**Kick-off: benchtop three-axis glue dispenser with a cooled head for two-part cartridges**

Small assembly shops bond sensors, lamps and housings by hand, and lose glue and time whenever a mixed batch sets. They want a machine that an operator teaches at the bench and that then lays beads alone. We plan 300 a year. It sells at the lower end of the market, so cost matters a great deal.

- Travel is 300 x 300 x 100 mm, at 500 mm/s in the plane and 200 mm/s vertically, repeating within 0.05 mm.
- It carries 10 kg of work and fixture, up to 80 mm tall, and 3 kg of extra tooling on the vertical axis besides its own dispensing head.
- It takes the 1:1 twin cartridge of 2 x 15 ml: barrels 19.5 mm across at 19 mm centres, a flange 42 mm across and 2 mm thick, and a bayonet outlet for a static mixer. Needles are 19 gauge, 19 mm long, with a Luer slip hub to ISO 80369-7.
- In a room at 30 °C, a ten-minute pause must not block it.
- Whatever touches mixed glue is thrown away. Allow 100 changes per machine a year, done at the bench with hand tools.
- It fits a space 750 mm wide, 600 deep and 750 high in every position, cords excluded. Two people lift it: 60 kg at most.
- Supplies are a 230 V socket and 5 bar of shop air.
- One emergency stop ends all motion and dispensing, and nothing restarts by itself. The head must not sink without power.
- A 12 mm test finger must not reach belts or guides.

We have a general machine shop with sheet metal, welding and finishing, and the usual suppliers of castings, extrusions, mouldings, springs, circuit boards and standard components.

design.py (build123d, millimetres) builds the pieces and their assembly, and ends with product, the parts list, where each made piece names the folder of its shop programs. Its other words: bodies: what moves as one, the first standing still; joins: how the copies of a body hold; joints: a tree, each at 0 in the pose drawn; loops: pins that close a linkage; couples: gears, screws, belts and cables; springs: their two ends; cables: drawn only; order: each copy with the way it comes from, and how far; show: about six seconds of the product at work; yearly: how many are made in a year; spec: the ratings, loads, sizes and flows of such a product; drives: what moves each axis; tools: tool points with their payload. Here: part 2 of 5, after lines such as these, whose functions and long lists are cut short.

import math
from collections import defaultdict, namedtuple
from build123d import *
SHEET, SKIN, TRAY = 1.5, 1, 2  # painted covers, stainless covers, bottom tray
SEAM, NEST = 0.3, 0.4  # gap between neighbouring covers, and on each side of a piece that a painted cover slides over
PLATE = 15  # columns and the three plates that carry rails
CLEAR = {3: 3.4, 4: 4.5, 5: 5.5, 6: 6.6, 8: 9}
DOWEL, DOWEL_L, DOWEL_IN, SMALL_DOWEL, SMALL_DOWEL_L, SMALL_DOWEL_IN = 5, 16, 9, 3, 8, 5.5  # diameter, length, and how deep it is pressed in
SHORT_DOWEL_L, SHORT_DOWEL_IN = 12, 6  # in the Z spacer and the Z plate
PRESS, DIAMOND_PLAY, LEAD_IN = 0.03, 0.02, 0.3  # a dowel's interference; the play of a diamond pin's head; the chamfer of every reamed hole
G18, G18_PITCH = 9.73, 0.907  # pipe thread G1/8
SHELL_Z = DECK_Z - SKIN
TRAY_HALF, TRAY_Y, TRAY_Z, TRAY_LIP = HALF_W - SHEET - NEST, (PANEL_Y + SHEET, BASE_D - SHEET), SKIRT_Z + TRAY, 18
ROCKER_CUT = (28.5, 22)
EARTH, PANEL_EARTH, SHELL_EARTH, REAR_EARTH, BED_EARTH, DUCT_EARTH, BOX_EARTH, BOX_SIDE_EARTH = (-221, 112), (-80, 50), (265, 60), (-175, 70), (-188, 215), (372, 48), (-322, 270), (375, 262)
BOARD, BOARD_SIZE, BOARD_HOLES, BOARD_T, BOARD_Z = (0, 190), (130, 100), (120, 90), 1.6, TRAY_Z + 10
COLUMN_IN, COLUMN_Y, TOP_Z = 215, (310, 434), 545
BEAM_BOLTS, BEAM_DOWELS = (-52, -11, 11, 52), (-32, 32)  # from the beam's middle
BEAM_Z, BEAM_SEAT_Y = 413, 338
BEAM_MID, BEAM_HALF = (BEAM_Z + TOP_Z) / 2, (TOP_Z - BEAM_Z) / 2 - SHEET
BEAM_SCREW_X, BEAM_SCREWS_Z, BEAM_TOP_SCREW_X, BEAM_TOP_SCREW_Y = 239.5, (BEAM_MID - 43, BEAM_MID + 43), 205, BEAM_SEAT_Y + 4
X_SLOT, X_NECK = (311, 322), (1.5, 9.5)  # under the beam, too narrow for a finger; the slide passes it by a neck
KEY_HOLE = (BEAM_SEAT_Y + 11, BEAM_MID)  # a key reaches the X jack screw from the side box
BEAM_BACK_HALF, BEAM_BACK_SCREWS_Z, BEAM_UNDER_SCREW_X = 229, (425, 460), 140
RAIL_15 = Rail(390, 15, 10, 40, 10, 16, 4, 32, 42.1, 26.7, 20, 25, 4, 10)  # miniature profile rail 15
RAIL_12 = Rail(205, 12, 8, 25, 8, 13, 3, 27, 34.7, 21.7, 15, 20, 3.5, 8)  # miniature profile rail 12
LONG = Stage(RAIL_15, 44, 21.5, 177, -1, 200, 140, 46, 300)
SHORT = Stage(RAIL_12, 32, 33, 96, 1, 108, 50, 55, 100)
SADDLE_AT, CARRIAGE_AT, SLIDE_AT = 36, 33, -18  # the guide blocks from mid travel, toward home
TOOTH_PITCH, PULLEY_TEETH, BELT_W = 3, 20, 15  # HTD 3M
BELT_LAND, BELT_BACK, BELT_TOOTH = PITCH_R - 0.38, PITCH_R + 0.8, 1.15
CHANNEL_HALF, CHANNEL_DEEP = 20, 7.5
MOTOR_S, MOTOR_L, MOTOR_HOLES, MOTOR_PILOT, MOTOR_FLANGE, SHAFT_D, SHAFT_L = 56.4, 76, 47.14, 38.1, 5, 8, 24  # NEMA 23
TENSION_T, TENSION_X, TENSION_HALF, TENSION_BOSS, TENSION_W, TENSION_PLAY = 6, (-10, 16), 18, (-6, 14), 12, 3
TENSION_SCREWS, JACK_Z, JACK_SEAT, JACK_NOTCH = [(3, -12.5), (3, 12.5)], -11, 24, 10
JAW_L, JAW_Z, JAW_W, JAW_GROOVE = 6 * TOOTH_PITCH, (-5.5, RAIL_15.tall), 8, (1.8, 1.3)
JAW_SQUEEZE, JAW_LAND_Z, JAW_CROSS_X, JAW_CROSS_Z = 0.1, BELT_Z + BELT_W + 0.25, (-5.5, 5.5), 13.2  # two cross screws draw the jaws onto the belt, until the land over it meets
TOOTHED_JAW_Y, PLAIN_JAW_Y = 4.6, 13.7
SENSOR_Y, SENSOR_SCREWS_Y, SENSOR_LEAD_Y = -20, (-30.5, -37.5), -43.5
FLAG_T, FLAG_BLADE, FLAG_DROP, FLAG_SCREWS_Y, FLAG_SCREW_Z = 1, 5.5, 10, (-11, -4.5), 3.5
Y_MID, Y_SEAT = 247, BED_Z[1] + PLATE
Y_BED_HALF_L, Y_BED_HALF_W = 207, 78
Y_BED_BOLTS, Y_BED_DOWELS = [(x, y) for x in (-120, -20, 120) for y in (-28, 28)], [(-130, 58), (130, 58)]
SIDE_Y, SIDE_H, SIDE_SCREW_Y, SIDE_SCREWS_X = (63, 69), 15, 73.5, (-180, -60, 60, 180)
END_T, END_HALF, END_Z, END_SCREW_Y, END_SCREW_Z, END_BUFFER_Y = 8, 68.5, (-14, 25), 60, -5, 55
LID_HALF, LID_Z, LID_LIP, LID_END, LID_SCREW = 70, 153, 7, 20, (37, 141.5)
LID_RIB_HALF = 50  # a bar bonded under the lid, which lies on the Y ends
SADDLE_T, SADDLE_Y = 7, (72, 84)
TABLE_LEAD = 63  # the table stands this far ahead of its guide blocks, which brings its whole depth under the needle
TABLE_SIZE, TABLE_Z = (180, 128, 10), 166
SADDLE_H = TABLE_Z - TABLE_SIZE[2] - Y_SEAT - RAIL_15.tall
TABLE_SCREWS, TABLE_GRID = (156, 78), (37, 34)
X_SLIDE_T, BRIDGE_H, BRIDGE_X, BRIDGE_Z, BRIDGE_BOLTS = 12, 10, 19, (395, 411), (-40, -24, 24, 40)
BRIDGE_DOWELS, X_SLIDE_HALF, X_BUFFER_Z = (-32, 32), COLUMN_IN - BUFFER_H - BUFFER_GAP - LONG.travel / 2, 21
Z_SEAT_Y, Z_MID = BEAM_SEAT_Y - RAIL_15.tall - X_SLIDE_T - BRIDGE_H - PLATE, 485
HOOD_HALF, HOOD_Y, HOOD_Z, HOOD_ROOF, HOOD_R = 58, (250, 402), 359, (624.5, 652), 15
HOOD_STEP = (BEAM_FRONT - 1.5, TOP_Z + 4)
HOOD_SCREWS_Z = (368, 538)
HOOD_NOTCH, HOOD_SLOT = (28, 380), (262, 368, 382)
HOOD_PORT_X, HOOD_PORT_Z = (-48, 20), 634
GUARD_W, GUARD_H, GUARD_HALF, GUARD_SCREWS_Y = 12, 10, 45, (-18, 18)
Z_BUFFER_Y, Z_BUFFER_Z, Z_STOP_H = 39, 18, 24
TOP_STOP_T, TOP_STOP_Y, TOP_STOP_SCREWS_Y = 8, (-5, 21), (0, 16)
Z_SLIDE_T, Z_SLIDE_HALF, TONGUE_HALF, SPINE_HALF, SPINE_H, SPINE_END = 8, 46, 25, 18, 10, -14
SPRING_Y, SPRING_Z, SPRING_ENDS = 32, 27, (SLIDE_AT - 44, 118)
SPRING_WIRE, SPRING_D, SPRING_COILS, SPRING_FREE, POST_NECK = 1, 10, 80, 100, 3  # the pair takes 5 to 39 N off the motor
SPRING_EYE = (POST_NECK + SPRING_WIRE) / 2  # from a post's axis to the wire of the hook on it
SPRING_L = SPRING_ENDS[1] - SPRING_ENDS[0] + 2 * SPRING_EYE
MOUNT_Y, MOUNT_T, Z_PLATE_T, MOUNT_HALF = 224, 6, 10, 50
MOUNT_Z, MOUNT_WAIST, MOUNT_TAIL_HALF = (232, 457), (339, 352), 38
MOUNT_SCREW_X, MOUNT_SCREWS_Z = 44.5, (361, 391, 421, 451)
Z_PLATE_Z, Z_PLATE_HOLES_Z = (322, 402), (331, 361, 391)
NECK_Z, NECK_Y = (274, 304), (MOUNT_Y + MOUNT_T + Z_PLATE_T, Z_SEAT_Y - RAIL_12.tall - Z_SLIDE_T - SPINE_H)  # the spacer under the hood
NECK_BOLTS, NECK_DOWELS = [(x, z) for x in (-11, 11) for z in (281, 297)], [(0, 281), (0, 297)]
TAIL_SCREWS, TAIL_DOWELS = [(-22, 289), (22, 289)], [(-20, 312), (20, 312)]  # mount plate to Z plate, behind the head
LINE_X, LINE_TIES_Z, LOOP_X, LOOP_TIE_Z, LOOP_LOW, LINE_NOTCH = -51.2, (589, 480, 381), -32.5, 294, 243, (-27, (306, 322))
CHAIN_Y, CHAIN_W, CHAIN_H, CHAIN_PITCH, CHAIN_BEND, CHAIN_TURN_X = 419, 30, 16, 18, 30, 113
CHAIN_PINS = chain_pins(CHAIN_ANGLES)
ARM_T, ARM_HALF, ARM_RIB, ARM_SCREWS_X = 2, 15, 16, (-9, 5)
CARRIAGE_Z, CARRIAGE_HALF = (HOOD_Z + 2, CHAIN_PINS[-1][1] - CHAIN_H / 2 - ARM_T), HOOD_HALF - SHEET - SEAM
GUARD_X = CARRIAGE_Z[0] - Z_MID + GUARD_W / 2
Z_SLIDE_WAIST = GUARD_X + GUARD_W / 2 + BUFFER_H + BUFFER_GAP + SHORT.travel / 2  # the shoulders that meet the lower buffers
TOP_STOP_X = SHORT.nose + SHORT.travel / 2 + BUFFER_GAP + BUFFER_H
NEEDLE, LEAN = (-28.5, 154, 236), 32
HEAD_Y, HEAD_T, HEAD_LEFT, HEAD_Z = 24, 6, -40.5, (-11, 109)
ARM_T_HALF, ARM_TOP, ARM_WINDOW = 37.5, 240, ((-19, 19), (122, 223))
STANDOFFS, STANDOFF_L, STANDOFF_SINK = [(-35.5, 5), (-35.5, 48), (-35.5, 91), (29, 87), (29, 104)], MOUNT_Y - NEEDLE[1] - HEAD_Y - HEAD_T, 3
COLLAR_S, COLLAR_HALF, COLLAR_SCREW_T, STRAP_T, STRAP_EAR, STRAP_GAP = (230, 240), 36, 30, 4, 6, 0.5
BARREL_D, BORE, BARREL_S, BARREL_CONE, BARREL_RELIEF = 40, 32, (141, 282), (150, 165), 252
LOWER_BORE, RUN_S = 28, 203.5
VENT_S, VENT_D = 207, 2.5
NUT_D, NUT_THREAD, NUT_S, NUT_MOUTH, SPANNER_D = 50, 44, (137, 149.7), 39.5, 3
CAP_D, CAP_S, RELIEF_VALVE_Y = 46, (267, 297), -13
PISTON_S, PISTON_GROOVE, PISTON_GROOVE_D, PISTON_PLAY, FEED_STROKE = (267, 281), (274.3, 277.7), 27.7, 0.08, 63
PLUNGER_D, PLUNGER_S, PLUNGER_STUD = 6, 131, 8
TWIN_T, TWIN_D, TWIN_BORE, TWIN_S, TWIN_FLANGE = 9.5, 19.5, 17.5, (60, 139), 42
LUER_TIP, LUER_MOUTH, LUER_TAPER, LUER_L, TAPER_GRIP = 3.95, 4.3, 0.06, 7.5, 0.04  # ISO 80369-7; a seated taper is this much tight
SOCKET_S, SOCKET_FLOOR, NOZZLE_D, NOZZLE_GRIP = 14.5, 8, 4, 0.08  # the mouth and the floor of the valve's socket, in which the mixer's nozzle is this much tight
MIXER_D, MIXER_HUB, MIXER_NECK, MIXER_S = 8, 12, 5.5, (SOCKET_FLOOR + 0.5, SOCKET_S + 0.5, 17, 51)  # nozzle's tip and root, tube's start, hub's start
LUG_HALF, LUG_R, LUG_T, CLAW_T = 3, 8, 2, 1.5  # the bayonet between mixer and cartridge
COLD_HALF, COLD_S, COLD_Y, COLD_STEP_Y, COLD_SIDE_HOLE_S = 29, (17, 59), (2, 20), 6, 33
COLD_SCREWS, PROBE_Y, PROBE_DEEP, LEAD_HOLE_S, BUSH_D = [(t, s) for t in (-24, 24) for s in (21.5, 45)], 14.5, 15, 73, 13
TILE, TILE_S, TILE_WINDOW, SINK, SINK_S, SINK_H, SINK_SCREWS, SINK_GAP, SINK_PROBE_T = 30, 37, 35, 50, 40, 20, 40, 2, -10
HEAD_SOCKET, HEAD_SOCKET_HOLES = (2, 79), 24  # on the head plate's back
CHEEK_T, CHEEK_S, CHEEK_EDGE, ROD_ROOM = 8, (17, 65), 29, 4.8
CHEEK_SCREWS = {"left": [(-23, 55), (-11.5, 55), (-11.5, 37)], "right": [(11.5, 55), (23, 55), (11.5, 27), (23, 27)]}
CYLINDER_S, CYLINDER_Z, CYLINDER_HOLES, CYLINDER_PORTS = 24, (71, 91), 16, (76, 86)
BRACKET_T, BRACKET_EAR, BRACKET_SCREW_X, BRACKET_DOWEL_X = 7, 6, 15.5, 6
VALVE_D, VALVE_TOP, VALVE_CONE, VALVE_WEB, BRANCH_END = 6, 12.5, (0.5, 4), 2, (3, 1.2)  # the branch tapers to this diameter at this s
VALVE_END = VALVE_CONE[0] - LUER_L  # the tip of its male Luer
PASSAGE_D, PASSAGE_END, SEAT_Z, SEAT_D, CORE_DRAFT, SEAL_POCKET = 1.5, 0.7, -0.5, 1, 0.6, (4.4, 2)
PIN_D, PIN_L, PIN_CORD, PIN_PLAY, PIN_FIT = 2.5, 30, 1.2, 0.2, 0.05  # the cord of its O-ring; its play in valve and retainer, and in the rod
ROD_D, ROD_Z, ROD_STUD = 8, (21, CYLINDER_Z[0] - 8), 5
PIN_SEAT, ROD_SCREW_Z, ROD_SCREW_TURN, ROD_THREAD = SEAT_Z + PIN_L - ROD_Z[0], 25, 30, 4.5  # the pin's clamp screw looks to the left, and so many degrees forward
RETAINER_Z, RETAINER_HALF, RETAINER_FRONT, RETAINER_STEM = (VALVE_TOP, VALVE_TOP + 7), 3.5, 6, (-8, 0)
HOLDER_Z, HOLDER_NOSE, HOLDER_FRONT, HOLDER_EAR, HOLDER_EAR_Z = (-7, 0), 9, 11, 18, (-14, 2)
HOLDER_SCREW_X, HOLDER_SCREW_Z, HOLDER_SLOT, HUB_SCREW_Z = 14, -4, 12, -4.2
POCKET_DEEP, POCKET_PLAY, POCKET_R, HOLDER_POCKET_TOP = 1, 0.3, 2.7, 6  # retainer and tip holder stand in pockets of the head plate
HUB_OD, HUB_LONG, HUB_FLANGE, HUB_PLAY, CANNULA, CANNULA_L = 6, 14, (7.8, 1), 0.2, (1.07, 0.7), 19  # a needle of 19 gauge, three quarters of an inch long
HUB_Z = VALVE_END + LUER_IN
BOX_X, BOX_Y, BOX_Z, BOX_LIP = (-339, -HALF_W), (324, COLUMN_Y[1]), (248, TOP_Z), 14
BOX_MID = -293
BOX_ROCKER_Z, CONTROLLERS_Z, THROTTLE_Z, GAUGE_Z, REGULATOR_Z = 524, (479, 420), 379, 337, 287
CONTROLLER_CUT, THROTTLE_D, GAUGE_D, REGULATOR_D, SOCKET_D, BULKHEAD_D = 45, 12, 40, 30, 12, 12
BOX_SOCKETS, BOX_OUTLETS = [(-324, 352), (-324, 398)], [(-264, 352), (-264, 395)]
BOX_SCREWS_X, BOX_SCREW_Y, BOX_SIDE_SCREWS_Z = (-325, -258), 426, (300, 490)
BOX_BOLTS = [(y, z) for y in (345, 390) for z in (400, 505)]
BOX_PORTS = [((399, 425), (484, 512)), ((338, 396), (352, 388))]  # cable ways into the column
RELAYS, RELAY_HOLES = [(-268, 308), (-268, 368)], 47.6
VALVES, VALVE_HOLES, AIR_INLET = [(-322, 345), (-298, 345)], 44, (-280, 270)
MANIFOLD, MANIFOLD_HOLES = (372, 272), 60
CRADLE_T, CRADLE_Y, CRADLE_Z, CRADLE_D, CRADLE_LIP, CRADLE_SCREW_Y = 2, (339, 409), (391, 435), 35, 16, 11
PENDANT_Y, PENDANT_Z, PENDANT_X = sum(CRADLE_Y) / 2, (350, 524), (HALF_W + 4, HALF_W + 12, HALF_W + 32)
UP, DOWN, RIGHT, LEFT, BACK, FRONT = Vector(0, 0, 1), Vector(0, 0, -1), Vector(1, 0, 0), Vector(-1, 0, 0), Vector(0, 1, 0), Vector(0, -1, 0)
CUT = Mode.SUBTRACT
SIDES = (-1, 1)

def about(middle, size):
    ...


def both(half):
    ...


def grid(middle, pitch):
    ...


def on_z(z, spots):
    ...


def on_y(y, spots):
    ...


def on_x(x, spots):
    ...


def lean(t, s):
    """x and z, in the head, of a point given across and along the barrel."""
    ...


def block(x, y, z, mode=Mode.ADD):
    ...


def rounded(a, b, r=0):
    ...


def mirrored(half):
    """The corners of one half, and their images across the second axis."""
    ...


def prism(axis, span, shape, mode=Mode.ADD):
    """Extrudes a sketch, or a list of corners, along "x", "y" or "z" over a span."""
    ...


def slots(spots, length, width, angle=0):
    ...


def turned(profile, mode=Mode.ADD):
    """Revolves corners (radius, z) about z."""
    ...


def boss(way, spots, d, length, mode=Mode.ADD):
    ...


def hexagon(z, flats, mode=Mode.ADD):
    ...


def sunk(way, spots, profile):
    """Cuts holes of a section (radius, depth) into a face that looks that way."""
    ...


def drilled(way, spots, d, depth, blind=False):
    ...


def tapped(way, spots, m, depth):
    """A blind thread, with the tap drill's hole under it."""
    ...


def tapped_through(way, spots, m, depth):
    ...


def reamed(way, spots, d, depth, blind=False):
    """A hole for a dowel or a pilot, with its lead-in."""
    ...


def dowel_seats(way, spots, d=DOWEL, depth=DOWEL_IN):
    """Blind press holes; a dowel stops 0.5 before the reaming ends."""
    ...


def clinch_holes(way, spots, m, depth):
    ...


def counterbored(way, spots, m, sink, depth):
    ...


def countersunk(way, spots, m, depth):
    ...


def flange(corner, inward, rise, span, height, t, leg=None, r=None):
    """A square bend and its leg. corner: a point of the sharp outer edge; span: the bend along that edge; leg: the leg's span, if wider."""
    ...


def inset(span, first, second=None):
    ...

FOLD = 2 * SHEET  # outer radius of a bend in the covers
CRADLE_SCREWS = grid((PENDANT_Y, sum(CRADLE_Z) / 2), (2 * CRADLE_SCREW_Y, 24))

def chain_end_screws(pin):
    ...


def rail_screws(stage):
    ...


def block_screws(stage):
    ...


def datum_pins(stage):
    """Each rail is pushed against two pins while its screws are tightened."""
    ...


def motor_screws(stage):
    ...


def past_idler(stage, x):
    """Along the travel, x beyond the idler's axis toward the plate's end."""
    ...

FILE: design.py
def stage_seats(stage, end):
    """What each rail plate has: belt channel, motor seat, tensioner slot, a notch for the jack screw at its end, the rails' datum pins, and the threads for rails and sensor."""
    motor, idler_way = stage.motor * stage.pulleys, LEFT * stage.motor
    prism("z", (-CHANNEL_DEEP, 0), rounded(sorted((motor + stage.motor * CHANNEL_HALF, past_idler(stage, CHANNEL_HALF))), both(CHANNEL_HALF), 12), CUT)
    drilled(UP, [(motor, 0, 0)], MOTOR_PILOT + 0.1, PLATE)
    tapped_through(UP, on_z(0, motor_screws(stage)), 5, PLATE)
    slot = sorted(past_idler(stage, x) for x in inset(TENSION_BOSS, -TENSION_PLAY))
    prism("z", (-PLATE, 0), rounded(slot, both(TENSION_W / 2 + 0.1), 3.5), CUT)
    tapped_through(UP, [(past_idler(stage, x), y, 0) for x, y in TENSION_SCREWS], 4, PLATE)
    seat = past_idler(stage, JACK_SEAT)
    prism("z", (-PLATE, 0), rounded(sorted((seat, end - stage.motor * JACK_NOTCH)), both(JACK_NOTCH / 2), 2.2), CUT)
    drilled(idler_way, [(seat, 0, JACK_Z)], CLEAR[3], JACK_SEAT - TENSION_BOSS[1] - TENSION_PLAY)
    tapped(UP, on_z(0, rail_screws(stage)), 3, 6)
    dowel_seats(UP, on_z(0, datum_pins(stage)), SMALL_DOWEL, SMALL_DOWEL_IN)
    tapped(UP, [(stage.sensor, y, 0) for y in SENSOR_SCREWS_Y], 3, 7)
    drilled(UP, [(stage.sensor, SENSOR_LEAD_Y, 0)], 4.5, PLATE)


JAW_SCREWS, JAW_CROSS_SCREWS = [(0, TOOTHED_JAW_Y), (0, PLAIN_JAW_Y)], [(x, JAW_CROSS_Z) for x in JAW_CROSS_X]


def flag_holes(stage):
    tapped(RIGHT, [(stage.nose, y, FLAG_SCREW_Z) for y in FLAG_SCREWS_Y], 3, 6)


def make_tensioner():
    top = -PLATE
    with BuildPart() as tensioner:
        prism("z", (top - TENSION_T, top), rounded(TENSION_X, both(TENSION_HALF), 3))
        prism("z", (top, -CHANNEL_DEEP), rounded(TENSION_BOSS, both(TENSION_W / 2), 3.5))
        prism("z", (top - TENSION_T, top), slots(TENSION_SCREWS, CLEAR[4] + 2 * TENSION_PLAY, CLEAR[4]), CUT)
        tapped_through(UP, [(0, 0, -CHANNEL_DEEP)], 5, PLATE + TENSION_T - CHANNEL_DEEP)
        tapped(RIGHT, [(TENSION_BOSS[1], 0, JACK_Z)], 3, 8.5)
    return tensioner.part


def make_toothed_jaw():
    with BuildPart() as jaw:
        block(both(JAW_L / 2), (BELT_LAND - JAW_W, BELT_LAND), JAW_Z)
        with Locations((0, BELT_LAND, sum(JAW_Z) / 2)):
            with GridLocations(TOOTH_PITCH, 0, round(JAW_L / TOOTH_PITCH), 1):
                Box(JAW_GROOVE[0], 2 * JAW_GROOVE[1], JAW_Z[1] - JAW_Z[0], mode=CUT)
        drilled(FRONT, on_y(BELT_LAND - JAW_W, JAW_CROSS_SCREWS), CLEAR[3], JAW_W)
        tapped(UP, [(0, TOOTHED_JAW_Y, JAW_Z[1])], 3, 9)
    return jaw.part


def make_plain_jaw():
    with BuildPart() as jaw:
        block(both(JAW_L / 2), (BELT_LAND, BELT_LAND + JAW_W), JAW_Z)
        block(both(JAW_L / 2), (BELT_LAND, BELT_BACK - JAW_SQUEEZE), (JAW_Z[0], JAW_LAND_Z), CUT)
        tapped_through(FRONT, on_y(BELT_LAND, JAW_CROSS_SCREWS), 3, JAW_W)
        tapped(UP, [(0, PLAIN_JAW_Y, JAW_Z[1])], 3, 9)
    return jaw.part


def make_home_flag():
    """x = 0 on the slide's end, z = 0 on its underside."""
    edge, z = SENSOR_Y - FLAG_T / 2, (0, 2 * FLAG_SCREW_Z)
    with BuildPart() as flag:
        block((0, FLAG_T), (edge + 2 * FLAG_T, 0), z)
        flange((0, edge, 0), BACK, RIGHT, z, FLAG_BLADE, FLAG_T, leg=(-FLAG_DROP, z[1]))
        drilled(RIGHT, [(FLAG_T, y, FLAG_SCREW_Z) for y in FLAG_SCREWS_Y], CLEAR[3], FLAG_T)
    return flag.part


# ---------------------------------------------------------------- Y axis
LEDGE_H = SHELL_Z - SHEET - Y_SEAT
END_SCREWS, END_BUFFERS = [(y, END_SCREW_Z) for y in both(END_SCREW_Y)], [(y, RAIL_15.tall + SADDLE_T / 2) for y in both(END_BUFFER_Y)]


def make_y_bed():
    with BuildPart() as bed:
        block(both(Y_BED_HALF_L), both(Y_BED_HALF_W), (-PLATE, 0))
        stage_seats(LONG, Y_BED_HALF_L)
        counterbored(UP, on_z(0, Y_BED_BOLTS), 6, 6.5, PLATE)
        reamed(DOWN, on_z(-PLATE, Y_BED_DOWELS), DOWEL, PLATE)
        tapped(UP, [(x, y, 0) for x in SIDE_SCREWS_X for y in both(SIDE_SCREW_Y)], 3, 7)
        for side in SIDES:
            tapped(RIGHT * side, on_x(side * Y_BED_HALF_L, END_SCREWS), 5, 13)
    return bed.part


def make_y_side():
    """The bright lip under the saddle's slot; its ledge carries the deck."""
    with BuildPart() as side:
        prism("x", both(Y_BED_HALF_L), [(SIDE_Y[0], 0), (Y_BED_HALF_W, 0), (Y_BED_HALF_W, LEDGE_H), (SIDE_Y[1], LEDGE_H), (SIDE_Y[1], SIDE_H), (SIDE_Y[0], SIDE_H)])
        counterbored(UP, [(x, SIDE_SCREW_Y, LEDGE_H) for x in SIDE_SCREWS_X], 3, 3.5, LEDGE_H)
    return side.part


def make_y_end():
    with BuildPart() as end:
        block((0, END_T), both(END_HALF), END_Z)
        countersunk(RIGHT, on_x(END_T, END_SCREWS), 5, END_T)
        tapped_through(RIGHT, on_x(END_T, [(y, LID_SCREW[1] - Y_SEAT) for y in both(LID_SCREW[0])] + END_BUFFERS), 4, END_T)
        drilled(RIGHT, [(END_T, 0, JACK_Z)], CLEAR[3], END_T)  # for the jack screw's key
    return end.part


LID_HALF_L = Y_BED_HALF_L + END_T + SKIN


def make_y_lid():
    """Its middle and top at the origin."""
    x, y = both(LID_HALF - 2 * SKIN), both(LID_HALF_L - 2 * SKIN)
    with BuildPart() as lid:
        block(x, y, (-SKIN, 0))
        for side in SIDES:
            flange((side * LID_HALF, 0, 0), LEFT * side, DOWN, y, LID_LIP, SKIN)
            flange((0, side * LID_HALF_L, 0), FRONT * side, DOWN, x, LID_END, SKIN, leg=both(LID_HALF))
            drilled(BACK * side, [(s, side * LID_HALF_L, LID_SCREW[1] - LID_Z) for s in both(LID_SCREW[0])], CLEAR[4], SKIN)
    return lid.part


def make_lid_rib():
    """With it a hand that leans on the lid with 100 N bends it 0.7, short of the saddle."""
    with BuildPart() as rib:
        block(both(LID_RIB_HALF), both(LID_HALF_L - 2 * SKIN), (Y_SEAT + END_Z[1] - LID_Z, -SKIN))
    return rib.part


TABLE_DOWELS, SADDLE_SINK = [(x, 0) for x in both(TABLE_SCREWS[0] / 2)], 2.5
SADDLE_DOWELS = [(TABLE_LEAD, y, SADDLE_H) for y, _ in TABLE_DOWELS]


def make_saddle():
    """x = 0 between its guide blocks. The two cheeks under the table stand ahead of them, on necks that pass under the lid's lips."""
    cheeks, narrow = about(TABLE_LEAD, 2 * LONG.nose), SIDE_Y[0] - 1
    half = [(-LONG.nose, narrow, 3), (cheeks[0], narrow, 4), (cheeks[0], SADDLE_Y[1]), (cheeks[1], SADDLE_Y[1]), (cheeks[1], SADDLE_Y[0]), (LONG.nose, SADDLE_Y[0], 4)]
    with BuildPart() as saddle:
        prism("z", (0, SADDLE_T), half + [(c[0], -c[1], *c[2:]) for c in reversed(half)])
        for side in SIDES:
            block(cheeks, [side * y for y in SADDLE_Y], (SADDLE_T, SADDLE_H))
        counterbored(UP, on_z(SADDLE_T, block_screws(LONG) + JAW_SCREWS), 3, SADDLE_SINK, SADDLE_T)
        tapped(UP, on_z(SADDLE_H, grid((TABLE_LEAD, 0), TABLE_SCREWS[::-1])), 4, 9)
        dowel_seats(UP, SADDLE_DOWELS)
        flag_holes(LONG)
    return saddle.part


def make_table():
    wide, deep, thick = TABLE_SIZE
    with BuildPart() as table:
        prism("z", (0, thick), rounded(both(wide / 2), both(deep / 2), 2))
        counterbored(UP, on_z(thick, grid((0, 0), TABLE_SCREWS)), 4, 4.5, thick)
        reamed(DOWN, on_z(0, TABLE_DOWELS), DOWEL, thick)
        tapped_through(UP, [((i - 2) * TABLE_GRID[0], (j - 1.5) * TABLE_GRID[1], thick) for i in range(5) for j in range(4)], 3, thick)
    return table.part


# ---------------------------------------------------------------- X axis and carriage
def beam_dowels(side):
    return [(side * COLUMN_IN, y, -PLATE / 2) for y in BEAM_DOWELS]


def make_beam_plate():
    with BuildPart() as beam:
        block(both(COLUMN_IN), both(BEAM_HALF), (-PLATE, 0))
        stage_seats(LONG, COLUMN_IN)
        for side in SIDES:
            tapped(RIGHT * side, [(side * COLUMN_IN, y, -PLATE / 2) for y in BEAM_BOLTS], 6, 12)
            dowel_seats(RIGHT * side, beam_dowels(side))
        tapped(FRONT, [(x, -BEAM_HALF, BEAM_SEAT_Y - BEAM_TOP_SCREW_Y) for x in both(BEAM_TOP_SCREW_X)], 3, 5.5)
        tapped(BACK, [(x, BEAM_HALF, -PLATE / 2) for x in both(BEAM_UNDER_SCREW_X)], 3, 8)
    return beam.part


PAD_DOWELS = [(x, BEAM_MID - sum(BRIDGE_Z) / 2, X_SLIDE_T + BRIDGE_H) for x in BRIDGE_DOWELS]


def make_x_slide():
    """Its two pads reach forward under the beam cover, and carry the carriage plate; its ends meet the buffers on the columns."""
    pads, edge = tuple(BEAM_MID - z for z in reversed(BRIDGE_Z)), LONG.spread + RAIL_15.block_w / 2 + 1
    with BuildPart() as slide:
        prism("z", (0, X_SLIDE_T), mirrored([(X_SLIDE_HALF, -edge), (X_SLIDE_HALF, edge - 6), (LONG.nose, edge - 6, 4), (LONG.nose, pads[1])]))
        prism("z", (0, X_SLIDE_T), rounded((LONG.nose, COLUMN_IN), (SENSOR_Y - 6, 6), 4), CUT)  # for the flag
        for side in SIDES:
            block((side * BRIDGE_X, side * LONG.nose), pads, (X_SLIDE_T, X_SLIDE_T + BRIDGE_H))
        for z in ((0, X_NECK[0]), (X_NECK[1], X_SLIDE_T)):
            block(both(LONG.nose), (pads[0] - 6, pads[0]), z, CUT)
        counterbored(UP, on_z(X_SLIDE_T, block_screws(LONG) + JAW_SCREWS), 3, 3, X_SLIDE_T)
        drilled(DOWN, [(x, sum(pads) / 2, 0) for x in BRIDGE_BOLTS], CLEAR[5], X_SLIDE_T + BRIDGE_H)
        dowel_seats(UP, PAD_DOWELS)
        flag_holes(LONG)
    return slide.part


def make_carriage_plate():
    low, high = (z - Z_MID for z in CARRIAGE_Z)
    with BuildPart() as plate:
        block((low, high), both(CARRIAGE_HALF), (-PLATE, 0))
        stage_seats(SHORT, low)
        tapped_through(UP, [(sum(BRIDGE_Z) / 2 - Z_MID, y, 0) for y in BRIDGE_BOLTS], 5, PLATE)
        reamed(DOWN, [(sum(BRIDGE_Z) / 2 - Z_MID, y, -PLATE) for y in BRIDGE_DOWELS], DOWEL, DOWEL_L - DOWEL_IN + 1, blind=True)
        tapped(UP, [(SPRING_ENDS[1], y, 0) for y in both(SPRING_Y)] + [(GUARD_X, y, 0) for y in GUARD_SCREWS_Y] + [(TOP_STOP_X + TOP_STOP_T / 2, y, 0) for y in TOP_STOP_SCREWS_Y], 4, 8)
        tapped(UP, [(z - Z_MID, -LINE_X, 0) for z in LINE_TIES_Z], 3, 6)
        tapped(RIGHT, [(high, -x, -PLATE / 2) for x in ARM_SCREWS_X], 3, 6)
        for side in SIDES:
            tapped(BACK * side, [(z - Z_MID, side * CARRIAGE_HALF, -PLATE / 2) for z in HOOD_SCREWS_Z], 3, 6)
    return plate.part


def make_idler_guard():
    """Keeps a finger that comes from under the hood out of the gap between the carriage plate and the Z slide; its horns carry the lower buffers."""
    with BuildPart() as guard:
        prism("x", both(GUARD_W / 2), mirrored([(GUARD_HALF, 0), (GUARD_HALF, Z_STOP_H), (TONGUE_HALF + 2, Z_STOP_H), (TONGUE_HALF + 2, GUARD_H)]))
        countersunk(UP, [(0, y, GUARD_H) for y in GUARD_SCREWS_Y], 4, GUARD_H)
        tapped_through(RIGHT, [(GUARD_W / 2, y, Z_BUFFER_Z) for y in both(Z_BUFFER_Y)], 4, GUARD_W)
    return guard.part


def make_top_stop():
    """Carries the Z slide's upper buffer."""
    with BuildPart() as stop:
        block((0, TOP_STOP_T), TOP_STOP_Y, (0, Z_STOP_H))
        drilled(UP, [(TOP_STOP_T / 2, y, Z_STOP_H) for y in TOP_STOP_SCREWS_Y], CLEAR[4], Z_STOP_H)
        tapped_through(LEFT, [(0, sum(TOP_STOP_Y) / 2, Z_BUFFER_Z)], 4, TOP_STOP_T)
    return stop.part


ARM_CHAIN_SCREWS = [(x + CARRIAGE_AT, y) for x, y in chain_end_screws(CHAIN_PINS[-1])]


def make_chain_arm():
    """x = 0 in the carriage's middle. A rib stiffens it as far as the chain."""
    flat = ARM_HALF - 2 * ARM_T
    with BuildPart() as arm:
        prism("z", (0, ARM_T), [(-ARM_HALF, Z_SEAT_Y, 2), (flat, Z_SEAT_Y), (flat, CHAIN_Y + CHAIN_W / 2, 2), (-ARM_HALF, CHAIN_Y + CHAIN_W / 2, 2)])
        flange((ARM_HALF, 0, 0), LEFT, UP, (Z_SEAT_Y, CHAIN_Y - CHAIN_W / 2 - 2), ARM_RIB, ARM_T)
        drilled(UP, [(x, Z_SEAT_Y + PLATE / 2, ARM_T) for x in ARM_SCREWS_X], CLEAR[3], ARM_T)
        clinch_holes(UP, on_z(ARM_T, ARM_CHAIN_SCREWS), 3, ARM_T)
    return arm.part


def hood_roof(y, depth):
    """Height of the roof at y, a depth under its outside."""
    slope = (HOOD_ROOF[1] - HOOD_ROOF[0]) / (HOOD_Y[1] - HOOD_Y[0])
    return HOOD_ROOF[0] + slope * (y - HOOD_Y[0]) - depth * math.hypot(1, slope)


def hood_line(depth):
    front, rear = inset(HOOD_Y, depth)
    return [(front, HOOD_Z), (front, hood_roof(front, depth), HOOD_R - depth), (rear, hood_roof(rear, depth), FOLD - depth), (rear, HOOD_STEP[1])]


def make_hood():
    with BuildPart() as hood:
        prism("x", both(HOOD_HALF), hood_line(0) + hood_line(SHEET)[::-1])
        block(both(HOOD_NOTCH[0]), (HOOD_Y[0], HOOD_Y[0] + SHEET), (HOOD_Z, HOOD_NOTCH[1]), CUT)
        block(HOOD_PORT_X, (HOOD_Y[1] - SHEET, HOOD_Y[1]), (HOOD_STEP[1], HOOD_PORT_Z), CUT)
    return hood.part


def make_hood_side():
    with BuildPart() as side:
        prism("x", (0, SHEET), [*hood_line(SHEET), HOOD_STEP, (HOOD_STEP[0], HOOD_Z)])
        drilled(RIGHT, [(SHEET, Z_SEAT_Y + PLATE / 2, z) for z in HOOD_SCREWS_Z], CLEAR[3], SHEET)
        prism("x", (0, SHEET), slots([(HOOD_SLOT[0], sum(HOOD_SLOT[1:]) / 2)], HOOD_SLOT[2] - HOOD_SLOT[1], 4, 90), CUT)
    return side.part


# ---------------------------------------------------------------- Z slide
def make_z_slide():
    """A spine down its tongue makes it ten times as stiff as the flat plate."""
    middle, pocket, top = Z_MID + SLIDE_AT, RAIL_15.tall - RAIL_12.tall, Z_SLIDE_T + SPINE_H
    low = NECK_Z[0] - middle
    half = [(SHORT.nose, Z_SLIDE_HALF), (Z_SLIDE_WAIST, Z_SLIDE_HALF), (Z_SLIDE_WAIST, TONGUE_HALF, 6.5), (low, TONGUE_HALF)]
    with BuildPart() as slide:
        prism("z", (0, Z_SLIDE_T), half + [(c[0], -c[1], *c[2:]) for c in reversed(half)])
        block((low, SPINE_END), both(SPINE_HALF), (Z_SLIDE_T, top))
        prism("z", (0, pocket), rounded(both(JAW_L / 2 + 2.5), (-4, CHANNEL_HALF), 3.5), CUT)
        counterbored(UP, on_z(Z_SLIDE_T, block_screws(SHORT)), 3, 3, Z_SLIDE_T)
        drilled(UP, on_z(Z_SLIDE_T, JAW_SCREWS), CLEAR[3], Z_SLIDE_T)
        tapped_through(UP, [(z - middle, x, top) for x, z in NECK_BOLTS], 5, top)
        reamed(UP, [(z - middle, x, top) for x, z in NECK_DOWELS], DOWEL, top)
        tapped_through(UP, [(SPRING_ENDS[0] - SLIDE_AT, y, Z_SLIDE_T) for y in both(SPRING_Y)], 4, Z_SLIDE_T)
        flag_holes(SHORT)
    return slide.part


def make_balance_spring():
    with BuildPart() as spring:
        boss(UP, [(0, 0, 0)], SPRING_D, SPRING_L)
        boss(UP, [(0, 0, 0)], SPRING_D - 2 * SPRING_WIRE, SPRING_L, CUT)
        drilled(FRONT, [(0, -SPRING_D / 2, z) for z in (SPRING_EYE, SPRING_L - SPRING_EYE)], POST_NECK, SPRING_D)  # the hooks' eyes
    return spring.part


def make_z_spacer():
    with BuildPart() as spacer:
        block(both(SPINE_HALF), NECK_Y, NECK_Z)
        drilled(FRONT, on_y(NECK_Y[0], NECK_BOLTS), CLEAR[5], NECK_Y[1] - NECK_Y[0])
        for way, y in zip((FRONT, BACK), NECK_Y):
            reamed(way, on_y(y, NECK_DOWELS), DOWEL - PRESS, NECK_Y[1] - NECK_Y[0])
    return spacer.part


def make_z_plate():
    y = (NECK_Y[0] - Z_PLATE_T, NECK_Y[0])
    with BuildPart() as plate:
        prism("y", y, mirrored([(TONGUE_HALF + 2, NECK_Z[0]), (TONGUE_HALF + 2, Z_PLATE_Z[0], 3.5), (MOUNT_HALF, Z_PLATE_Z[0]), (MOUNT_HALF, Z_PLATE_Z[1])]))
        counterbored(FRONT, on_y(y[0], NECK_BOLTS), 5, 5.5, Z_PLATE_T)
        reamed(BACK, on_y(y[1], NECK_DOWELS), DOWEL, Z_PLATE_T)
        tapped_through(FRONT, on_y(y[0], [(x, z) for x in both(MOUNT_SCREW_X) for z in Z_PLATE_HOLES_Z] + TAIL_SCREWS), 4, Z_PLATE_T)
        dowel_seats(FRONT, on_y(y[0], TAIL_DOWELS), depth=SHORT_DOWEL_IN)
    return plate.part


MOUNT_STANDOFFS = [(x + NEEDLE[0] + CARRIAGE_AT, z + NEEDLE[2]) for x, z in STANDOFFS]


def make_mount_plate():
    y = (MOUNT_Y, MOUNT_Y + MOUNT_T)
    with BuildPart() as plate:
        prism("y", y, mirrored([(MOUNT_TAIL_HALF, MOUNT_Z[0], 4), (MOUNT_TAIL_HALF, MOUNT_WAIST[0], 8), (MOUNT_HALF, MOUNT_WAIST[1]), (MOUNT_HALF, MOUNT_Z[1], 1)]))
        prism("y", y, rounded((-MOUNT_HALF, LINE_NOTCH[0]), LINE_NOTCH[1], 3.5), CUT)
        counterbored(FRONT, on_y(MOUNT_Y, [(x, z) for x in both(MOUNT_SCREW_X) for z in MOUNT_SCREWS_Z] + TAIL_SCREWS), 4, 3, MOUNT_T)
        reamed(BACK, on_y(y[1], TAIL_DOWELS), DOWEL, MOUNT_T)
        tapped_through(FRONT, [(LOOP_X, MOUNT_Y, LOOP_TIE_Z)], 3, MOUNT_T)
        tapped_through(FRONT, on_y(MOUNT_Y, MOUNT_STANDOFFS), 4, MOUNT_T)
    return plate.part


# ---------------------------------------------------------------- head
SINK_HOLES = grid((0, SINK_S), (SINK_SCREWS, SINK_SCREWS))
HEAD_SOCKET_SCREWS = [(HEAD_SOCKET[0], z) for z in about(HEAD_SOCKET[1], HEAD_SOCKET_HOLES)]
COLLAR_SCREWS = [(t, sum(COLLAR_S) / 2) for t in both(COLLAR_SCREW_T)]
BRACKET_SCREWS, BRACKET_DOWELS = ([(x, CYLINDER_Z[1] + BRACKET_T / 2) for x in both(half)] for half in (BRACKET_SCREW_X, BRACKET_DOWEL_X))

HOLDER_SCREWS, HOLDER_SLOTS = ([(x, z) for x in both(HOLDER_SCREW_X)] for z in (HOLDER_SCREW_Z, sum(HOLDER_EAR_Z) / 2))
EAR_Y, POCKET_Y, RETAINER_SCREW = HEAD_Y - BRACKET_EAR, HEAD_Y + POCKET_DEEP, (sum(RETAINER_STEM) / 2, sum(RETAINER_Z) / 2)
ROD_SCREW_WAY, SOCKET_WAY = LEFT.rotate(Axis.Z, ROD_SCREW_TURN), UP.rotate(Axis.Y, LEAN)


def arm_edge(t, z):
    """x of the line t beside the barrel's axis, at the height z."""
    return (t + z * math.sin(math.radians(LEAN))) / math.cos(math.radians(LEAN))


def make_head_plate():
    y, (low, high) = (HEAD_Y, HEAD_Y + HEAD_T), HEAD_Z
    with BuildPart() as plate:
        prism("y", y, [(HEAD_LEFT, low, 6), (arm_edge(ARM_T_HALF, low), low, 4), lean(ARM_T_HALF, ARM_TOP), lean(-ARM_T_HALF, ARM_TOP), (arm_edge(-ARM_T_HALF, high), high, 6), (HEAD_LEFT, high, 6)])
        for window in (rounded(*ARM_WINDOW, 6), rounded(both(TILE_WINDOW / 2), about(TILE_S, TILE_WINDOW), 3.5)):
            prism("y", y, [(*lean(t, s), r) for t, s, r in window], CUT)
        prism("y", (HEAD_Y, POCKET_Y), rounded(both(HOLDER_EAR + POCKET_PLAY / 2), (low - 5, HOLDER_POCKET_TOP), POCKET_R), CUT)
        prism("y", (HEAD_Y, POCKET_Y), rounded(inset(RETAINER_STEM, -POCKET_R), inset(RETAINER_Z, -POCKET_PLAY / 2), POCKET_R), CUT)
        drilled(FRONT, on_y(POCKET_Y, [RETAINER_SCREW]), CLEAR[4], HEAD_T)
        counterbored(FRONT, on_y(HEAD_Y, STANDOFFS), 4, STANDOFF_SINK, HEAD_T)
        drilled(FRONT, on_y(HEAD_Y, [lean(*p) for p in COLLAR_SCREWS]), CLEAR[4], HEAD_T)
        tapped_through(FRONT, on_y(HEAD_Y, [lean(*p) for p in COLD_SCREWS + SINK_HOLES] + BRACKET_SCREWS + HOLDER_SCREWS + HEAD_SOCKET_SCREWS), 3, HEAD_T)
        reamed(FRONT, on_y(HEAD_Y, BRACKET_DOWELS), SMALL_DOWEL - PRESS, HEAD_T)
        drilled(FRONT, on_y(HEAD_Y, [lean(0, LEAD_HOLE_S)]), BUSH_D, HEAD_T)  # leads of tile and probe
    return plate.part


def make_collar_saddle():
    with BuildPart() as saddle:
        block(both(COLLAR_HALF), (STRAP_GAP, HEAD_Y), COLLAR_S)
        boss(UP, [(0, 0, COLLAR_S[0])], BARREL_D, COLLAR_S[1] - COLLAR_S[0], CUT)
        tapped_through(FRONT, on_y(STRAP_GAP, COLLAR_SCREWS), 4, HEAD_Y)
    return saddle.part


def make_collar_strap():
    with BuildPart() as strap:
        with BuildSketch(Plane.XY.offset(COLLAR_S[0])) as section:
            Circle(BARREL_D / 2 + STRAP_T)
            Rectangle(2 * COLLAR_HALF, 2 * STRAP_EAR)
            fillet([v for v in section.vertices() if abs(v.X) < COLLAR_HALF - 1 and v.Y < -1], 2.5)
            Circle(BARREL_D / 2, mode=CUT)
            Rectangle(3 * COLLAR_HALF, BARREL_D, align=(Align.CENTER, Align.MIN), mode=CUT)
        extrude(amount=COLLAR_S[1] - COLLAR_S[0])
        drilled(FRONT, on_y(-STRAP_EAR, COLLAR_SCREWS), CLEAR[4], STRAP_EAR)
    return strap.part


def make_barrel():
    """It has no shoulder: it is slid down its collar until the mixer's nozzle is home in the valve body, and then clamped."""
    r, bore, thread, (low, high), (cone_low, cone_high) = BARREL_D / 2, BORE / 2, NUT_THREAD / 2, BARREL_S, BARREL_CONE
    with BuildPart() as barrel:  # threads M44 x 1 below and M40 x 1 above; the step in the bore stops the piston if no cartridge is in
        turned([(bore, RUN_S), (LOWER_BORE / 2, RUN_S), (LOWER_BORE / 2, low), (thread - 0.8, low), (thread, low + 0.8), (thread, cone_low - 2), (thread - 0.8, cone_low - 2), (thread - 0.8, cone_low),
                (NUT_D / 2 - 0.5, cone_low), (NUT_D / 2 - 0.5, cone_low + 1), (r + 1, cone_high), (r, cone_high + 1), (r, BARREL_RELIEF), (r - 0.8, BARREL_RELIEF), (r - 0.8, BARREL_RELIEF + 2),
                (r, BARREL_RELIEF + 2), (r, high - 0.8), (r - 0.8, high), (bore + 0.6, high), (bore, high - 1.6)])
        drilled(FRONT, [(0, -r, VENT_S)], VENT_D, r - bore + 1)
    return barrel.part


def make_union_nut():
    r, thread, (low, high), seat = NUT_D / 2, NUT_THREAD / 2, NUT_S, TWIN_S[1]
    with BuildPart() as nut:  # M44 x 1; the hole takes a pin spanner
        turned([(NUT_MOUTH / 2, low), (r - 0.5, low), (r, low + 0.5), (r, high - 0.5), (r - 0.5, high), (thread, high), (thread, seat + 4), (thread + 0.2, seat + 4), (thread + 0.2, seat), (NUT_MOUTH / 2, seat)])
        drilled(FRONT, [(0, -r, seat + 2)], SPANNER_D, r - thread + 0.5)
    return nut.part


def make_barrel_cap():
    r, thread, (low, high), seat = CAP_D / 2, BARREL_D / 2, CAP_S, BARREL_S[1]
    with BuildPart() as cap:  # M40 x 1, with a seat for an O-ring 34 x 1.5 and a port G1/8
        turned([(thread, low), (r - 0.5, low), (r, low + 0.5), (r, high - 0.8), (r - 0.8, high), (G18 / 2, high), (G18 / 2, seat + 1.2), (thread - 1.4, seat + 1.2), (thread - 1.4, seat),
                (thread + 0.2, seat), (thread + 0.2, seat - 3), (thread, seat - 3)])
        tapped_through(UP, [(0, RELIEF_VALVE_Y, high)], 5, high - seat)
    return cap.part


def make_feed_piston():
    r, (low, high) = (BORE - PISTON_PLAY) / 2, PISTON_S
    with BuildPart() as piston:  # groove for an O-ring 27 x 2.5
        turned([(0, low), (r - 0.5, low), (r, low + 0.5), (r, PISTON_GROOVE[0]), (PISTON_GROOVE_D / 2, PISTON_GROOVE[0]), (PISTON_GROOVE_D / 2, PISTON_GROOVE[1]), (r, PISTON_GROOVE[1]),
                (r, high - 0.5), (r - 0.5, high), (0, high)])
        tapped(DOWN, [(t, 0, low) for t in both(TWIN_T)], 4, PLUNGER_STUD + 1.5)
    return piston.part


def make_plunger():
    r, top = PLUNGER_D / 2, PISTON_S[0] - PLUNGER_S
    with BuildPart() as plunger:  # stud M4
        turned([(0, 0), (r - 0.5, 0), (r, 0.5), (r, top), (1.5, top), (1.5, top + 1.5), (2, top + 1.5), (2, top + PLUNGER_STUD - 0.5), (1.5, top + PLUNGER_STUD), (0, top + PLUNGER_STUD)])
    return plunger.part


def beside_rod(s):
    """t of the upright line that leaves the shut-off rod its room, at s."""
    return (ROD_ROOM - s * math.sin(math.radians(LEAN))) / math.cos(math.radians(LEAN))


def make_cold_block():
    (front, back), (low, high) = COLD_Y, COLD_S
    with BuildPart() as cold:
        prism("y", COLD_Y, rounded(both(COLD_HALF), COLD_S, 1))
        prism("y", (front, COLD_STEP_Y), [(beside_rod(0), 0), (beside_rod(high + 5), high + 5), (-2 * COLD_HALF, 0)], CUT)  # step behind the rod and the retainer
        boss(UP, [(0, 0, low)], MIXER_D, high - low, CUT)
        prism("y", (front, LUG_R + CLAW_T + 0.7), rounded(both(MIXER_HUB / 2 + 0.5), (MIXER_S[3] - 1.5, high + 5), 2.5), CUT)  # room for the mixer's hub and bayonet
        counterbored(FRONT, on_y(front, COLD_SCREWS), 3, 7, back - front)
        tapped(FRONT, on_y(front, CHEEK_SCREWS["left"] + CHEEK_SCREWS["right"]), 3, 7)
        drilled(UP, [(0, PROBE_Y, high)], 3.1, PROBE_DEEP, blind=True)  # for the probe
        drilled(RIGHT, [(COLD_HALF, PROBE_Y, COLD_SIDE_HOLE_S)], 3.1, PROBE_DEEP, blind=True)  # for a thermometer
    return cold.part


def make_heat_spreader():
    with BuildPart() as spreader:
        block(both(TILE / 2), (HEAD_Y, HEAD_Y + HEAD_T + SINK_GAP), about(TILE_S, TILE))
    return spreader.part


def cheek(side, corners):
    """An insulating plate that lies against the mixer, and leaves room for its hub and for the cartridge."""
    hub, twin, sign = MIXER_HUB / 2 + 0.5, TWIN_T + TWIN_D / 2 + 1, 1 if side == "right" else -1
    room = [(twin, CHEEK_S[1]), (twin, TWIN_S[0] - 0.8, 2.5), (hub, TWIN_S[0] - 0.8), (hub, MIXER_S[3] - 1, 1.6), (MIXER_D / 2, MIXER_S[3] - 1)]
    prism("y", (COLD_Y[0] - CHEEK_T, COLD_Y[0]), corners + [(sign * c[0], *c[1:]) for c in room])
    counterbored(FRONT, on_y(COLD_Y[0] - CHEEK_T, CHEEK_SCREWS[side]), 3, 3, CHEEK_T)


def make_right_cheek():
    with BuildPart() as plate:
        cheek("right", [(MIXER_D / 2, CHEEK_S[0]), (CHEEK_EDGE, CHEEK_S[0], 1), (CHEEK_EDGE, CHEEK_S[1], 1)])
    return plate.part


def make_left_cheek():
    top = CHEEK_S[1] - 9
    with BuildPart() as plate:
        cheek("left", [(-MIXER_D / 2, CHEEK_S[0] + 1), (beside_rod(CHEEK_S[0] + 1), CHEEK_S[0] + 1), (beside_rod(top), top), (beside_rod(top), CHEEK_S[1], 1)])
    return plate.part


CYLINDER_SCREWS = grid((0, 0), (CYLINDER_HOLES, CYLINDER_HOLES))


def make_cylinder_bracket():
    z = (CYLINDER_Z[1], CYLINDER_Z[1] + BRACKET_T)
    with BuildPart() as bracket:
        prism("z", z, mirrored([(CYLINDER_S / 2, -CYLINDER_S / 2, 1), (CYLINDER_S / 2, CYLINDER_S / 2 + 1), (CYLINDER_S / 2 - 1, CYLINDER_S / 2 + 2, 2),
                                (CYLINDER_S / 2 - 1, EAR_Y, 1.6), (BRACKET_SCREW_X + 4, EAR_Y), (BRACKET_SCREW_X + 4, HEAD_Y)]))
        counterbored(UP, on_z(z[1], CYLINDER_SCREWS), 3, 3, BRACKET_T)
        drilled(FRONT, on_y(EAR_Y, BRACKET_SCREWS), CLEAR[3], BRACKET_EAR)
        reamed(BACK, on_y(HEAD_Y, BRACKET_DOWELS), SMALL_DOWEL, SMALL_DOWEL_IN, blind=True)
    return bracket.part


def make_tip_holder():
    """It carries the needle by its flange. Slid up in its slots, it holds the needle on the valve's taper and the valve against the retainer; its front screw steadies the hub."""
    corner, top, thick = 5, HOLDER_Z[1], HOLDER_Z[1] - HOLDER_Z[0]
    flange_r, hub_r, seat = (HUB_FLANGE[0] + HUB_PLAY) / 2, (HUB_OD + HUB_PLAY) / 2, top - HUB_Z + HUB_FLANGE[1]
    with BuildPart() as holder:
        prism("z", HOLDER_Z, mirrored([(HOLDER_NOSE - corner, -HOLDER_FRONT), (HOLDER_NOSE, corner - HOLDER_FRONT), (HOLDER_NOSE, EAR_Y, 2.2), (HOLDER_EAR, EAR_Y), (HOLDER_EAR, POCKET_Y)]))
        block(both(HOLDER_EAR), (EAR_Y, POCKET_Y), HOLDER_EAR_Z)
        prism("y", (EAR_Y, POCKET_Y), slots(HOLDER_SLOTS, HOLDER_SLOT, CLEAR[3], 90), CUT)
        sunk(UP, [(0, 0, top)], [(flange_r, 0), (flange_r, seat), (hub_r, seat), (hub_r, thick)])
        tapped_through(FRONT, [(0, -HOLDER_FRONT, HUB_SCREW_Z)], 3, HOLDER_FRONT)
    return holder.part


def make_valve_retainer():
    """It guides the pin, closes the pocket of the valve's O-ring, and keeps the valve down when the pin lifts."""
    (left, right), half, shoulder = RETAINER_STEM, RETAINER_HALF, COLD_STEP_Y - 0.5
    with BuildPart() as retainer:
        prism("z", RETAINER_Z, [(-half, -RETAINER_FRONT), (half, -RETAINER_FRONT), (half, shoulder), (right, shoulder, 2.2), (right, POCKET_Y), (left, POCKET_Y), (left, -left - half - RETAINER_FRONT)])
        drilled(UP, [(0, 0, RETAINER_Z[1])], PIN_D + PIN_PLAY, RETAINER_Z[1] - RETAINER_Z[0])
        tapped(BACK, on_y(POCKET_Y, [RETAINER_SCREW]), 4, 9)
    return retainer.part


def drafted(d, length):
    """The radius that a cored hole has, this far from its narrow end."""
    return d / 2 + length * math.tan(math.radians(CORE_DRAFT))


def upright_core():
    """Radius and z of the pin's bore, from its seat up to the pocket of the O-ring 2.5 x 1.2."""
    bore, floor = PIN_D + PIN_PLAY, VALVE_TOP - SEAL_POCKET[1]
    return [(0, SEAT_Z), (bore / 2, SEAT_Z), (drafted(bore, floor - SEAT_Z), floor), (SEAL_POCKET[0] / 2, floor), (SEAL_POCKET[0] / 2, VALVE_TOP), (0, VALVE_TOP)]


def valve_moulding():
    """A Y with a web in its fork; it ends in a male Luer, ISO 80369-7."""
    r, (root, waist), web_top = VALVE_D / 2, VALVE_CONE, VALVE_TOP - 0.5
    with BuildPart() as branch:
        turned([(0, BRANCH_END[1]), (BRANCH_END[0] / 2, BRANCH_END[1]), (r, SOCKET_FLOOR), (r, SOCKET_S), (0, SOCKET_S)])
    with BuildPart() as moulding:
        turned([(0, VALVE_END), (LUER_TIP / 2, VALVE_END), ((LUER_TIP + LUER_TAPER * LUER_L) / 2, root), (r, waist), (r, VALVE_TOP), (0, VALVE_TOP)])
        add(branch.part, rotation=(0, LEAN, 0))
        prism("y", both(VALVE_WEB / 2), [(0, 0), (0, web_top), (arm_edge(-NOZZLE_D / 2, web_top), web_top)])
        turned(upright_core(), CUT)
        sunk(DOWN, [(0, 0, VALVE_END)], [(drafted(SEAT_D, SEAT_Z - VALVE_END), 0), (SEAT_D / 2, SEAT_Z - VALVE_END)])
    return moulding.part


def make_valve_body():
    """Thrown away with O-ring, pin, mixer and needle once glue has set in it. The mixer's passage meets the upright bore just over the seat on which the pin closes."""
    with BuildPart() as body:
        add(valve_moulding())
        drilled(SOCKET_WAY, [SOCKET_WAY * SOCKET_S], NOZZLE_D, SOCKET_S - SOCKET_FLOOR, blind=True)  # the leaning holes are drilled, since the mould draws no slanted core
        drilled(SOCKET_WAY, [SOCKET_WAY * SOCKET_S], PASSAGE_D, SOCKET_S - PASSAGE_END, blind=True)
    return body.part


def make_valve_rod():
    r, (low, high) = ROD_D / 2, ROD_Z
    with BuildPart() as rod:  # stud M3 into the cylinder's rod
        turned([(0, low), (r - 0.5, low), (r, low + 0.5), (r, high - 0.5), (r - 0.5, high), (1.1, high), (1.1, high + 1), (1.5, high + 1), (1.5, high + ROD_STUD - 0.4), (1.1, high + ROD_STUD), (0, high + ROD_STUD)])
        drilled(DOWN, [(0, 0, low)], PIN_D + PIN_FIT, PIN_SEAT, blind=True)  # the pin stands on the floor of this hole
        tapped(ROD_SCREW_WAY, [ROD_SCREW_WAY * r + UP * ROD_SCREW_Z], 3, ROD_THREAD)
    return rod.part


# ---------------------------------------------------------------- side box and cradle
def make_box_front():
    x, z, deep, front = (BOX_X[0] + FOLD, BOX_X[1]), inset(BOX_Z, FOLD), BOX_Y[1] - BOX_Y[0], (BOX_Y[0], BOX_Y[0] + SHEET)
    with BuildPart() as box:  # the two left corners are closed by folding alone
        block(x, front, z)
        flange((BOX_X[0], BOX_Y[0], 0), RIGHT, BACK, z, deep, SHEET, leg=inset(BOX_Z, SHEET + 0.2))
        for height, inward in zip(BOX_Z, (UP, DOWN)):
            flange((0, BOX_Y[0], height), inward, BACK, x, deep, SHEET, leg=BOX_X)
            drilled(-inward, [(s, BOX_SCREW_Y, height) for s in BOX_SCREWS_X], CLEAR[3], SHEET)
        drilled(LEFT, [(BOX_X[0], BOX_SCREW_Y, h) for h in BOX_SIDE_SCREWS_Z], CLEAR[3], SHEET)
        block(about(BOX_MID, ROCKER_CUT[0]), front, about(BOX_ROCKER_Z, ROCKER_CUT[1]), CUT)
        for height in CONTROLLERS_Z:
            block(about(BOX_MID, CONTROLLER_CUT), front, about(height, CONTROLLER_CUT), CUT)
        for height, d in ((THROTTLE_Z, THROTTLE_D), (GAUGE_Z, GAUGE_D), (REGULATOR_Z, REGULATOR_D)):
            drilled(FRONT, [(BOX_MID, BOX_Y[0], height)], d + 0.2, SHEET)
        drilled(UP, on_z(TOP_Z, BOX_SOCKETS + BOX_OUTLETS), SOCKET_D + 0.2, SHEET)
        drilled(LEFT, on_x(BOX_X[0], [BOX_SIDE_EARTH]), 4, SHEET)  # flush earth stud
    return box.part


RELAY_SCREWS = [(x, z) for x, middle in RELAYS for z in about(middle, RELAY_HOLES)]
VALVE_SCREWS = [(x, z) for x, middle in VALVES for z in about(middle, VALVE_HOLES)]
MANIFOLD_SCREWS = [(y, MANIFOLD[1]) for y in about(MANIFOLD[0], MANIFOLD_HOLES)]
BOX_NUTS = [(inward, [(x, BOX_SCREW_Y, z) for x in BOX_SCREWS_X]) for inward, z in zip((UP, DOWN), inset(BOX_Z, 2 * SHEET + NEST))]
BOX_NUTS += [(RIGHT, [(BOX_X[0] + 2 * SHEET + NEST, BOX_SCREW_Y, z) for z in BOX_SIDE_SCREWS_Z])]


def make_box_back():
    x, z, rear = (BOX_X[0] + SHEET + NEST, BOX_X[1]), inset(BOX_Z, SHEET + NEST), BOX_Y[1]
    with BuildPart() as back:
        block(inset(x, FOLD), (rear - SHEET, rear), inset(z, FOLD))
        flange((x[1], rear, 0), LEFT, FRONT, inset(z, FOLD), rear - BOX_Y[0] - FOLD - SEAM, SHEET)
        flange((x[0], rear, 0), RIGHT, FRONT, inset(z, FOLD), BOX_LIP, SHEET)
        for height, inward in zip(z, (UP, DOWN)):
            flange((0, rear, height), inward, FRONT, inset(x, FOLD), BOX_LIP, SHEET)
        for way, spots in BOX_NUTS:
            clinch_holes(way, spots, 3, SHEET)
        drilled(RIGHT, on_x(x[1], BOX_BOLTS), CLEAR[3], SHEET)
        drilled(RIGHT, on_x(x[1], [KEY_HOLE]), CLEAR[6], SHEET)
        drilled(RIGHT, on_x(x[1], MANIFOLD_SCREWS), 3, SHEET)  # flush studs
        for y, h in BOX_PORTS:
            prism("x", (x[1] - SHEET, x[1]), rounded(y, h, 4), CUT)
        drilled(BACK, on_y(rear, VALVE_SCREWS + RELAY_SCREWS), 3, SHEET)  # flush studs
        drilled(BACK, on_y(rear, [BOX_EARTH]), 4, SHEET)  # flush earth stud
        drilled(BACK, on_y(rear, [AIR_INLET]), BULKHEAD_D + 0.2, SHEET)
        prism("y", (rear - SHEET, rear), slots([(BOX_MID, 500 + 8 * k) for k in range(4)], 56, 3), CUT)
    return back.part


def make_pendant_cradle():
    """x = 0 on the column cover."""
    fold = 2 * CRADLE_T
    with BuildPart() as cradle:
        block((0, CRADLE_T), inset(CRADLE_Y, fold), CRADLE_Z)
        for y, inward in zip(CRADLE_Y, (BACK, FRONT)):
            flange((0, y, 0), inward, RIGHT, CRADLE_Z, CRADLE_D - fold, CRADLE_T)
            flange((CRADLE_D, y, 0), LEFT, inward, CRADLE_Z, CRADLE_LIP, CRADLE_T)
        fillet([e for e in cradle.edges().filter_by(Axis.X) if abs(abs(e.center().Y - PENDANT_Y) - (CRADLE_Y[1] - PENDANT_Y - CRADLE_LIP)) < 0.01], 4)
        drilled(RIGHT, on_x(CRADLE_T, CRADLE_SCREWS), CLEAR[3], CRADLE_T)
    return cradle.part


def make_controller_board():
    with BuildPart() as board:
        block(both(BOARD_SIZE[0] / 2), both(BOARD_SIZE[1] / 2), (0, BOARD_T))
        drilled(UP, on_z(BOARD_T, grid((0, 0), BOARD_HOLES)), 3.2, BOARD_T)
    return board.part


# ---------------------------------------------------------------- bought: fasteners and seals
CAP_HEADS = {3: (5.5, 3, 2.5), 4: (7, 4, 3), 5: (8.5, 5, 4), 6: (10, 6, 5), 8: (13, 8, 6)}  # ISO 4762: across, high, key
BUTTON_HEADS = {3: (5.7, 1.65, 2), 4: (7.6, 2.2, 2.5), 5: (9.5, 2.75, 3)}  # ISO 7380


def shank(m, length):
    return [(0, -length), (0.38 * m, -length), (m / 2, 0.12 * m - length)]


def make_cap_screw(m, length):
    d, high, key = CAP_HEADS[m]
    with BuildPart() as screw:
        turned([*shank(m, length), (m / 2, 0), (d / 2, 0), (d / 2, 0.9 * high), (d / 2 - 0.1 * high, high), (0, high)])
        hexagon((0.45 * high, high), key, CUT)
    return screw.part


def make_button_screw(m, length):
    d, high, key = BUTTON_HEADS[m]
    with BuildPart() as screw:
        with BuildSketch(Plane.XZ):
            with BuildLine():
                Polyline((0.6 * key, high), (0, high), *shank(m, length), (m / 2, 0), (d / 2, 0), (d / 2, 0.15 * high))
                RadiusArc((d / 2, 0.15 * high), (0.6 * key, high), -0.6 * d)
            make_face()
        revolve(axis=Axis.Z)
        hexagon((0.35 * high, high), key, CUT)
    return screw.part


def make_countersunk_screw(m, length):
    with BuildPart() as screw:
        turned([*shank(m, length), (m / 2, -0.62 * m), (1.12 * m, 0), (0, 0)])
        hexagon((-0.4 * m, 0), BUTTON_HEADS[m][2], CUT)
    return screw.part


def make_set_screw(m, length):
    with BuildPart() as screw:
        turned([*shank(m, length), (m / 2, 0), (0, 0)])
        hexagon((-0.5 * m, 0), m / 2, CUT)
    return screw.part


def make_earth_screw():
    """z = 0 under its captive toothed washer."""
    with BuildPart() as screw:
        turned([*shank(4, 7), (2, 0), (4, 0), (4, 1), (3.5, 1), (3.5, 4.6), (3.1, 5), (0, 5)])
        hexagon((2.8, 5), 3, CUT)
    return screw.part


def make_flange_nut():
    with BuildPart() as nut:
        hexagon((0, 4.6), 7)
        turned([(0, 0), (5, 0), (5, 0.8), (3.4, 1.5), (0, 1.5)])
        boss(UP, [(0, 0, 0)], 4, 4.6, CUT)
    return nut.part


def make_board_standoff():
    with BuildPart() as standoff:
        hexagon((0, BOARD_Z - TRAY_Z), 5.5)
        boss(UP, [(0, 0, 0)], 3, BOARD_Z - TRAY_Z, CUT)
    return standoff.part
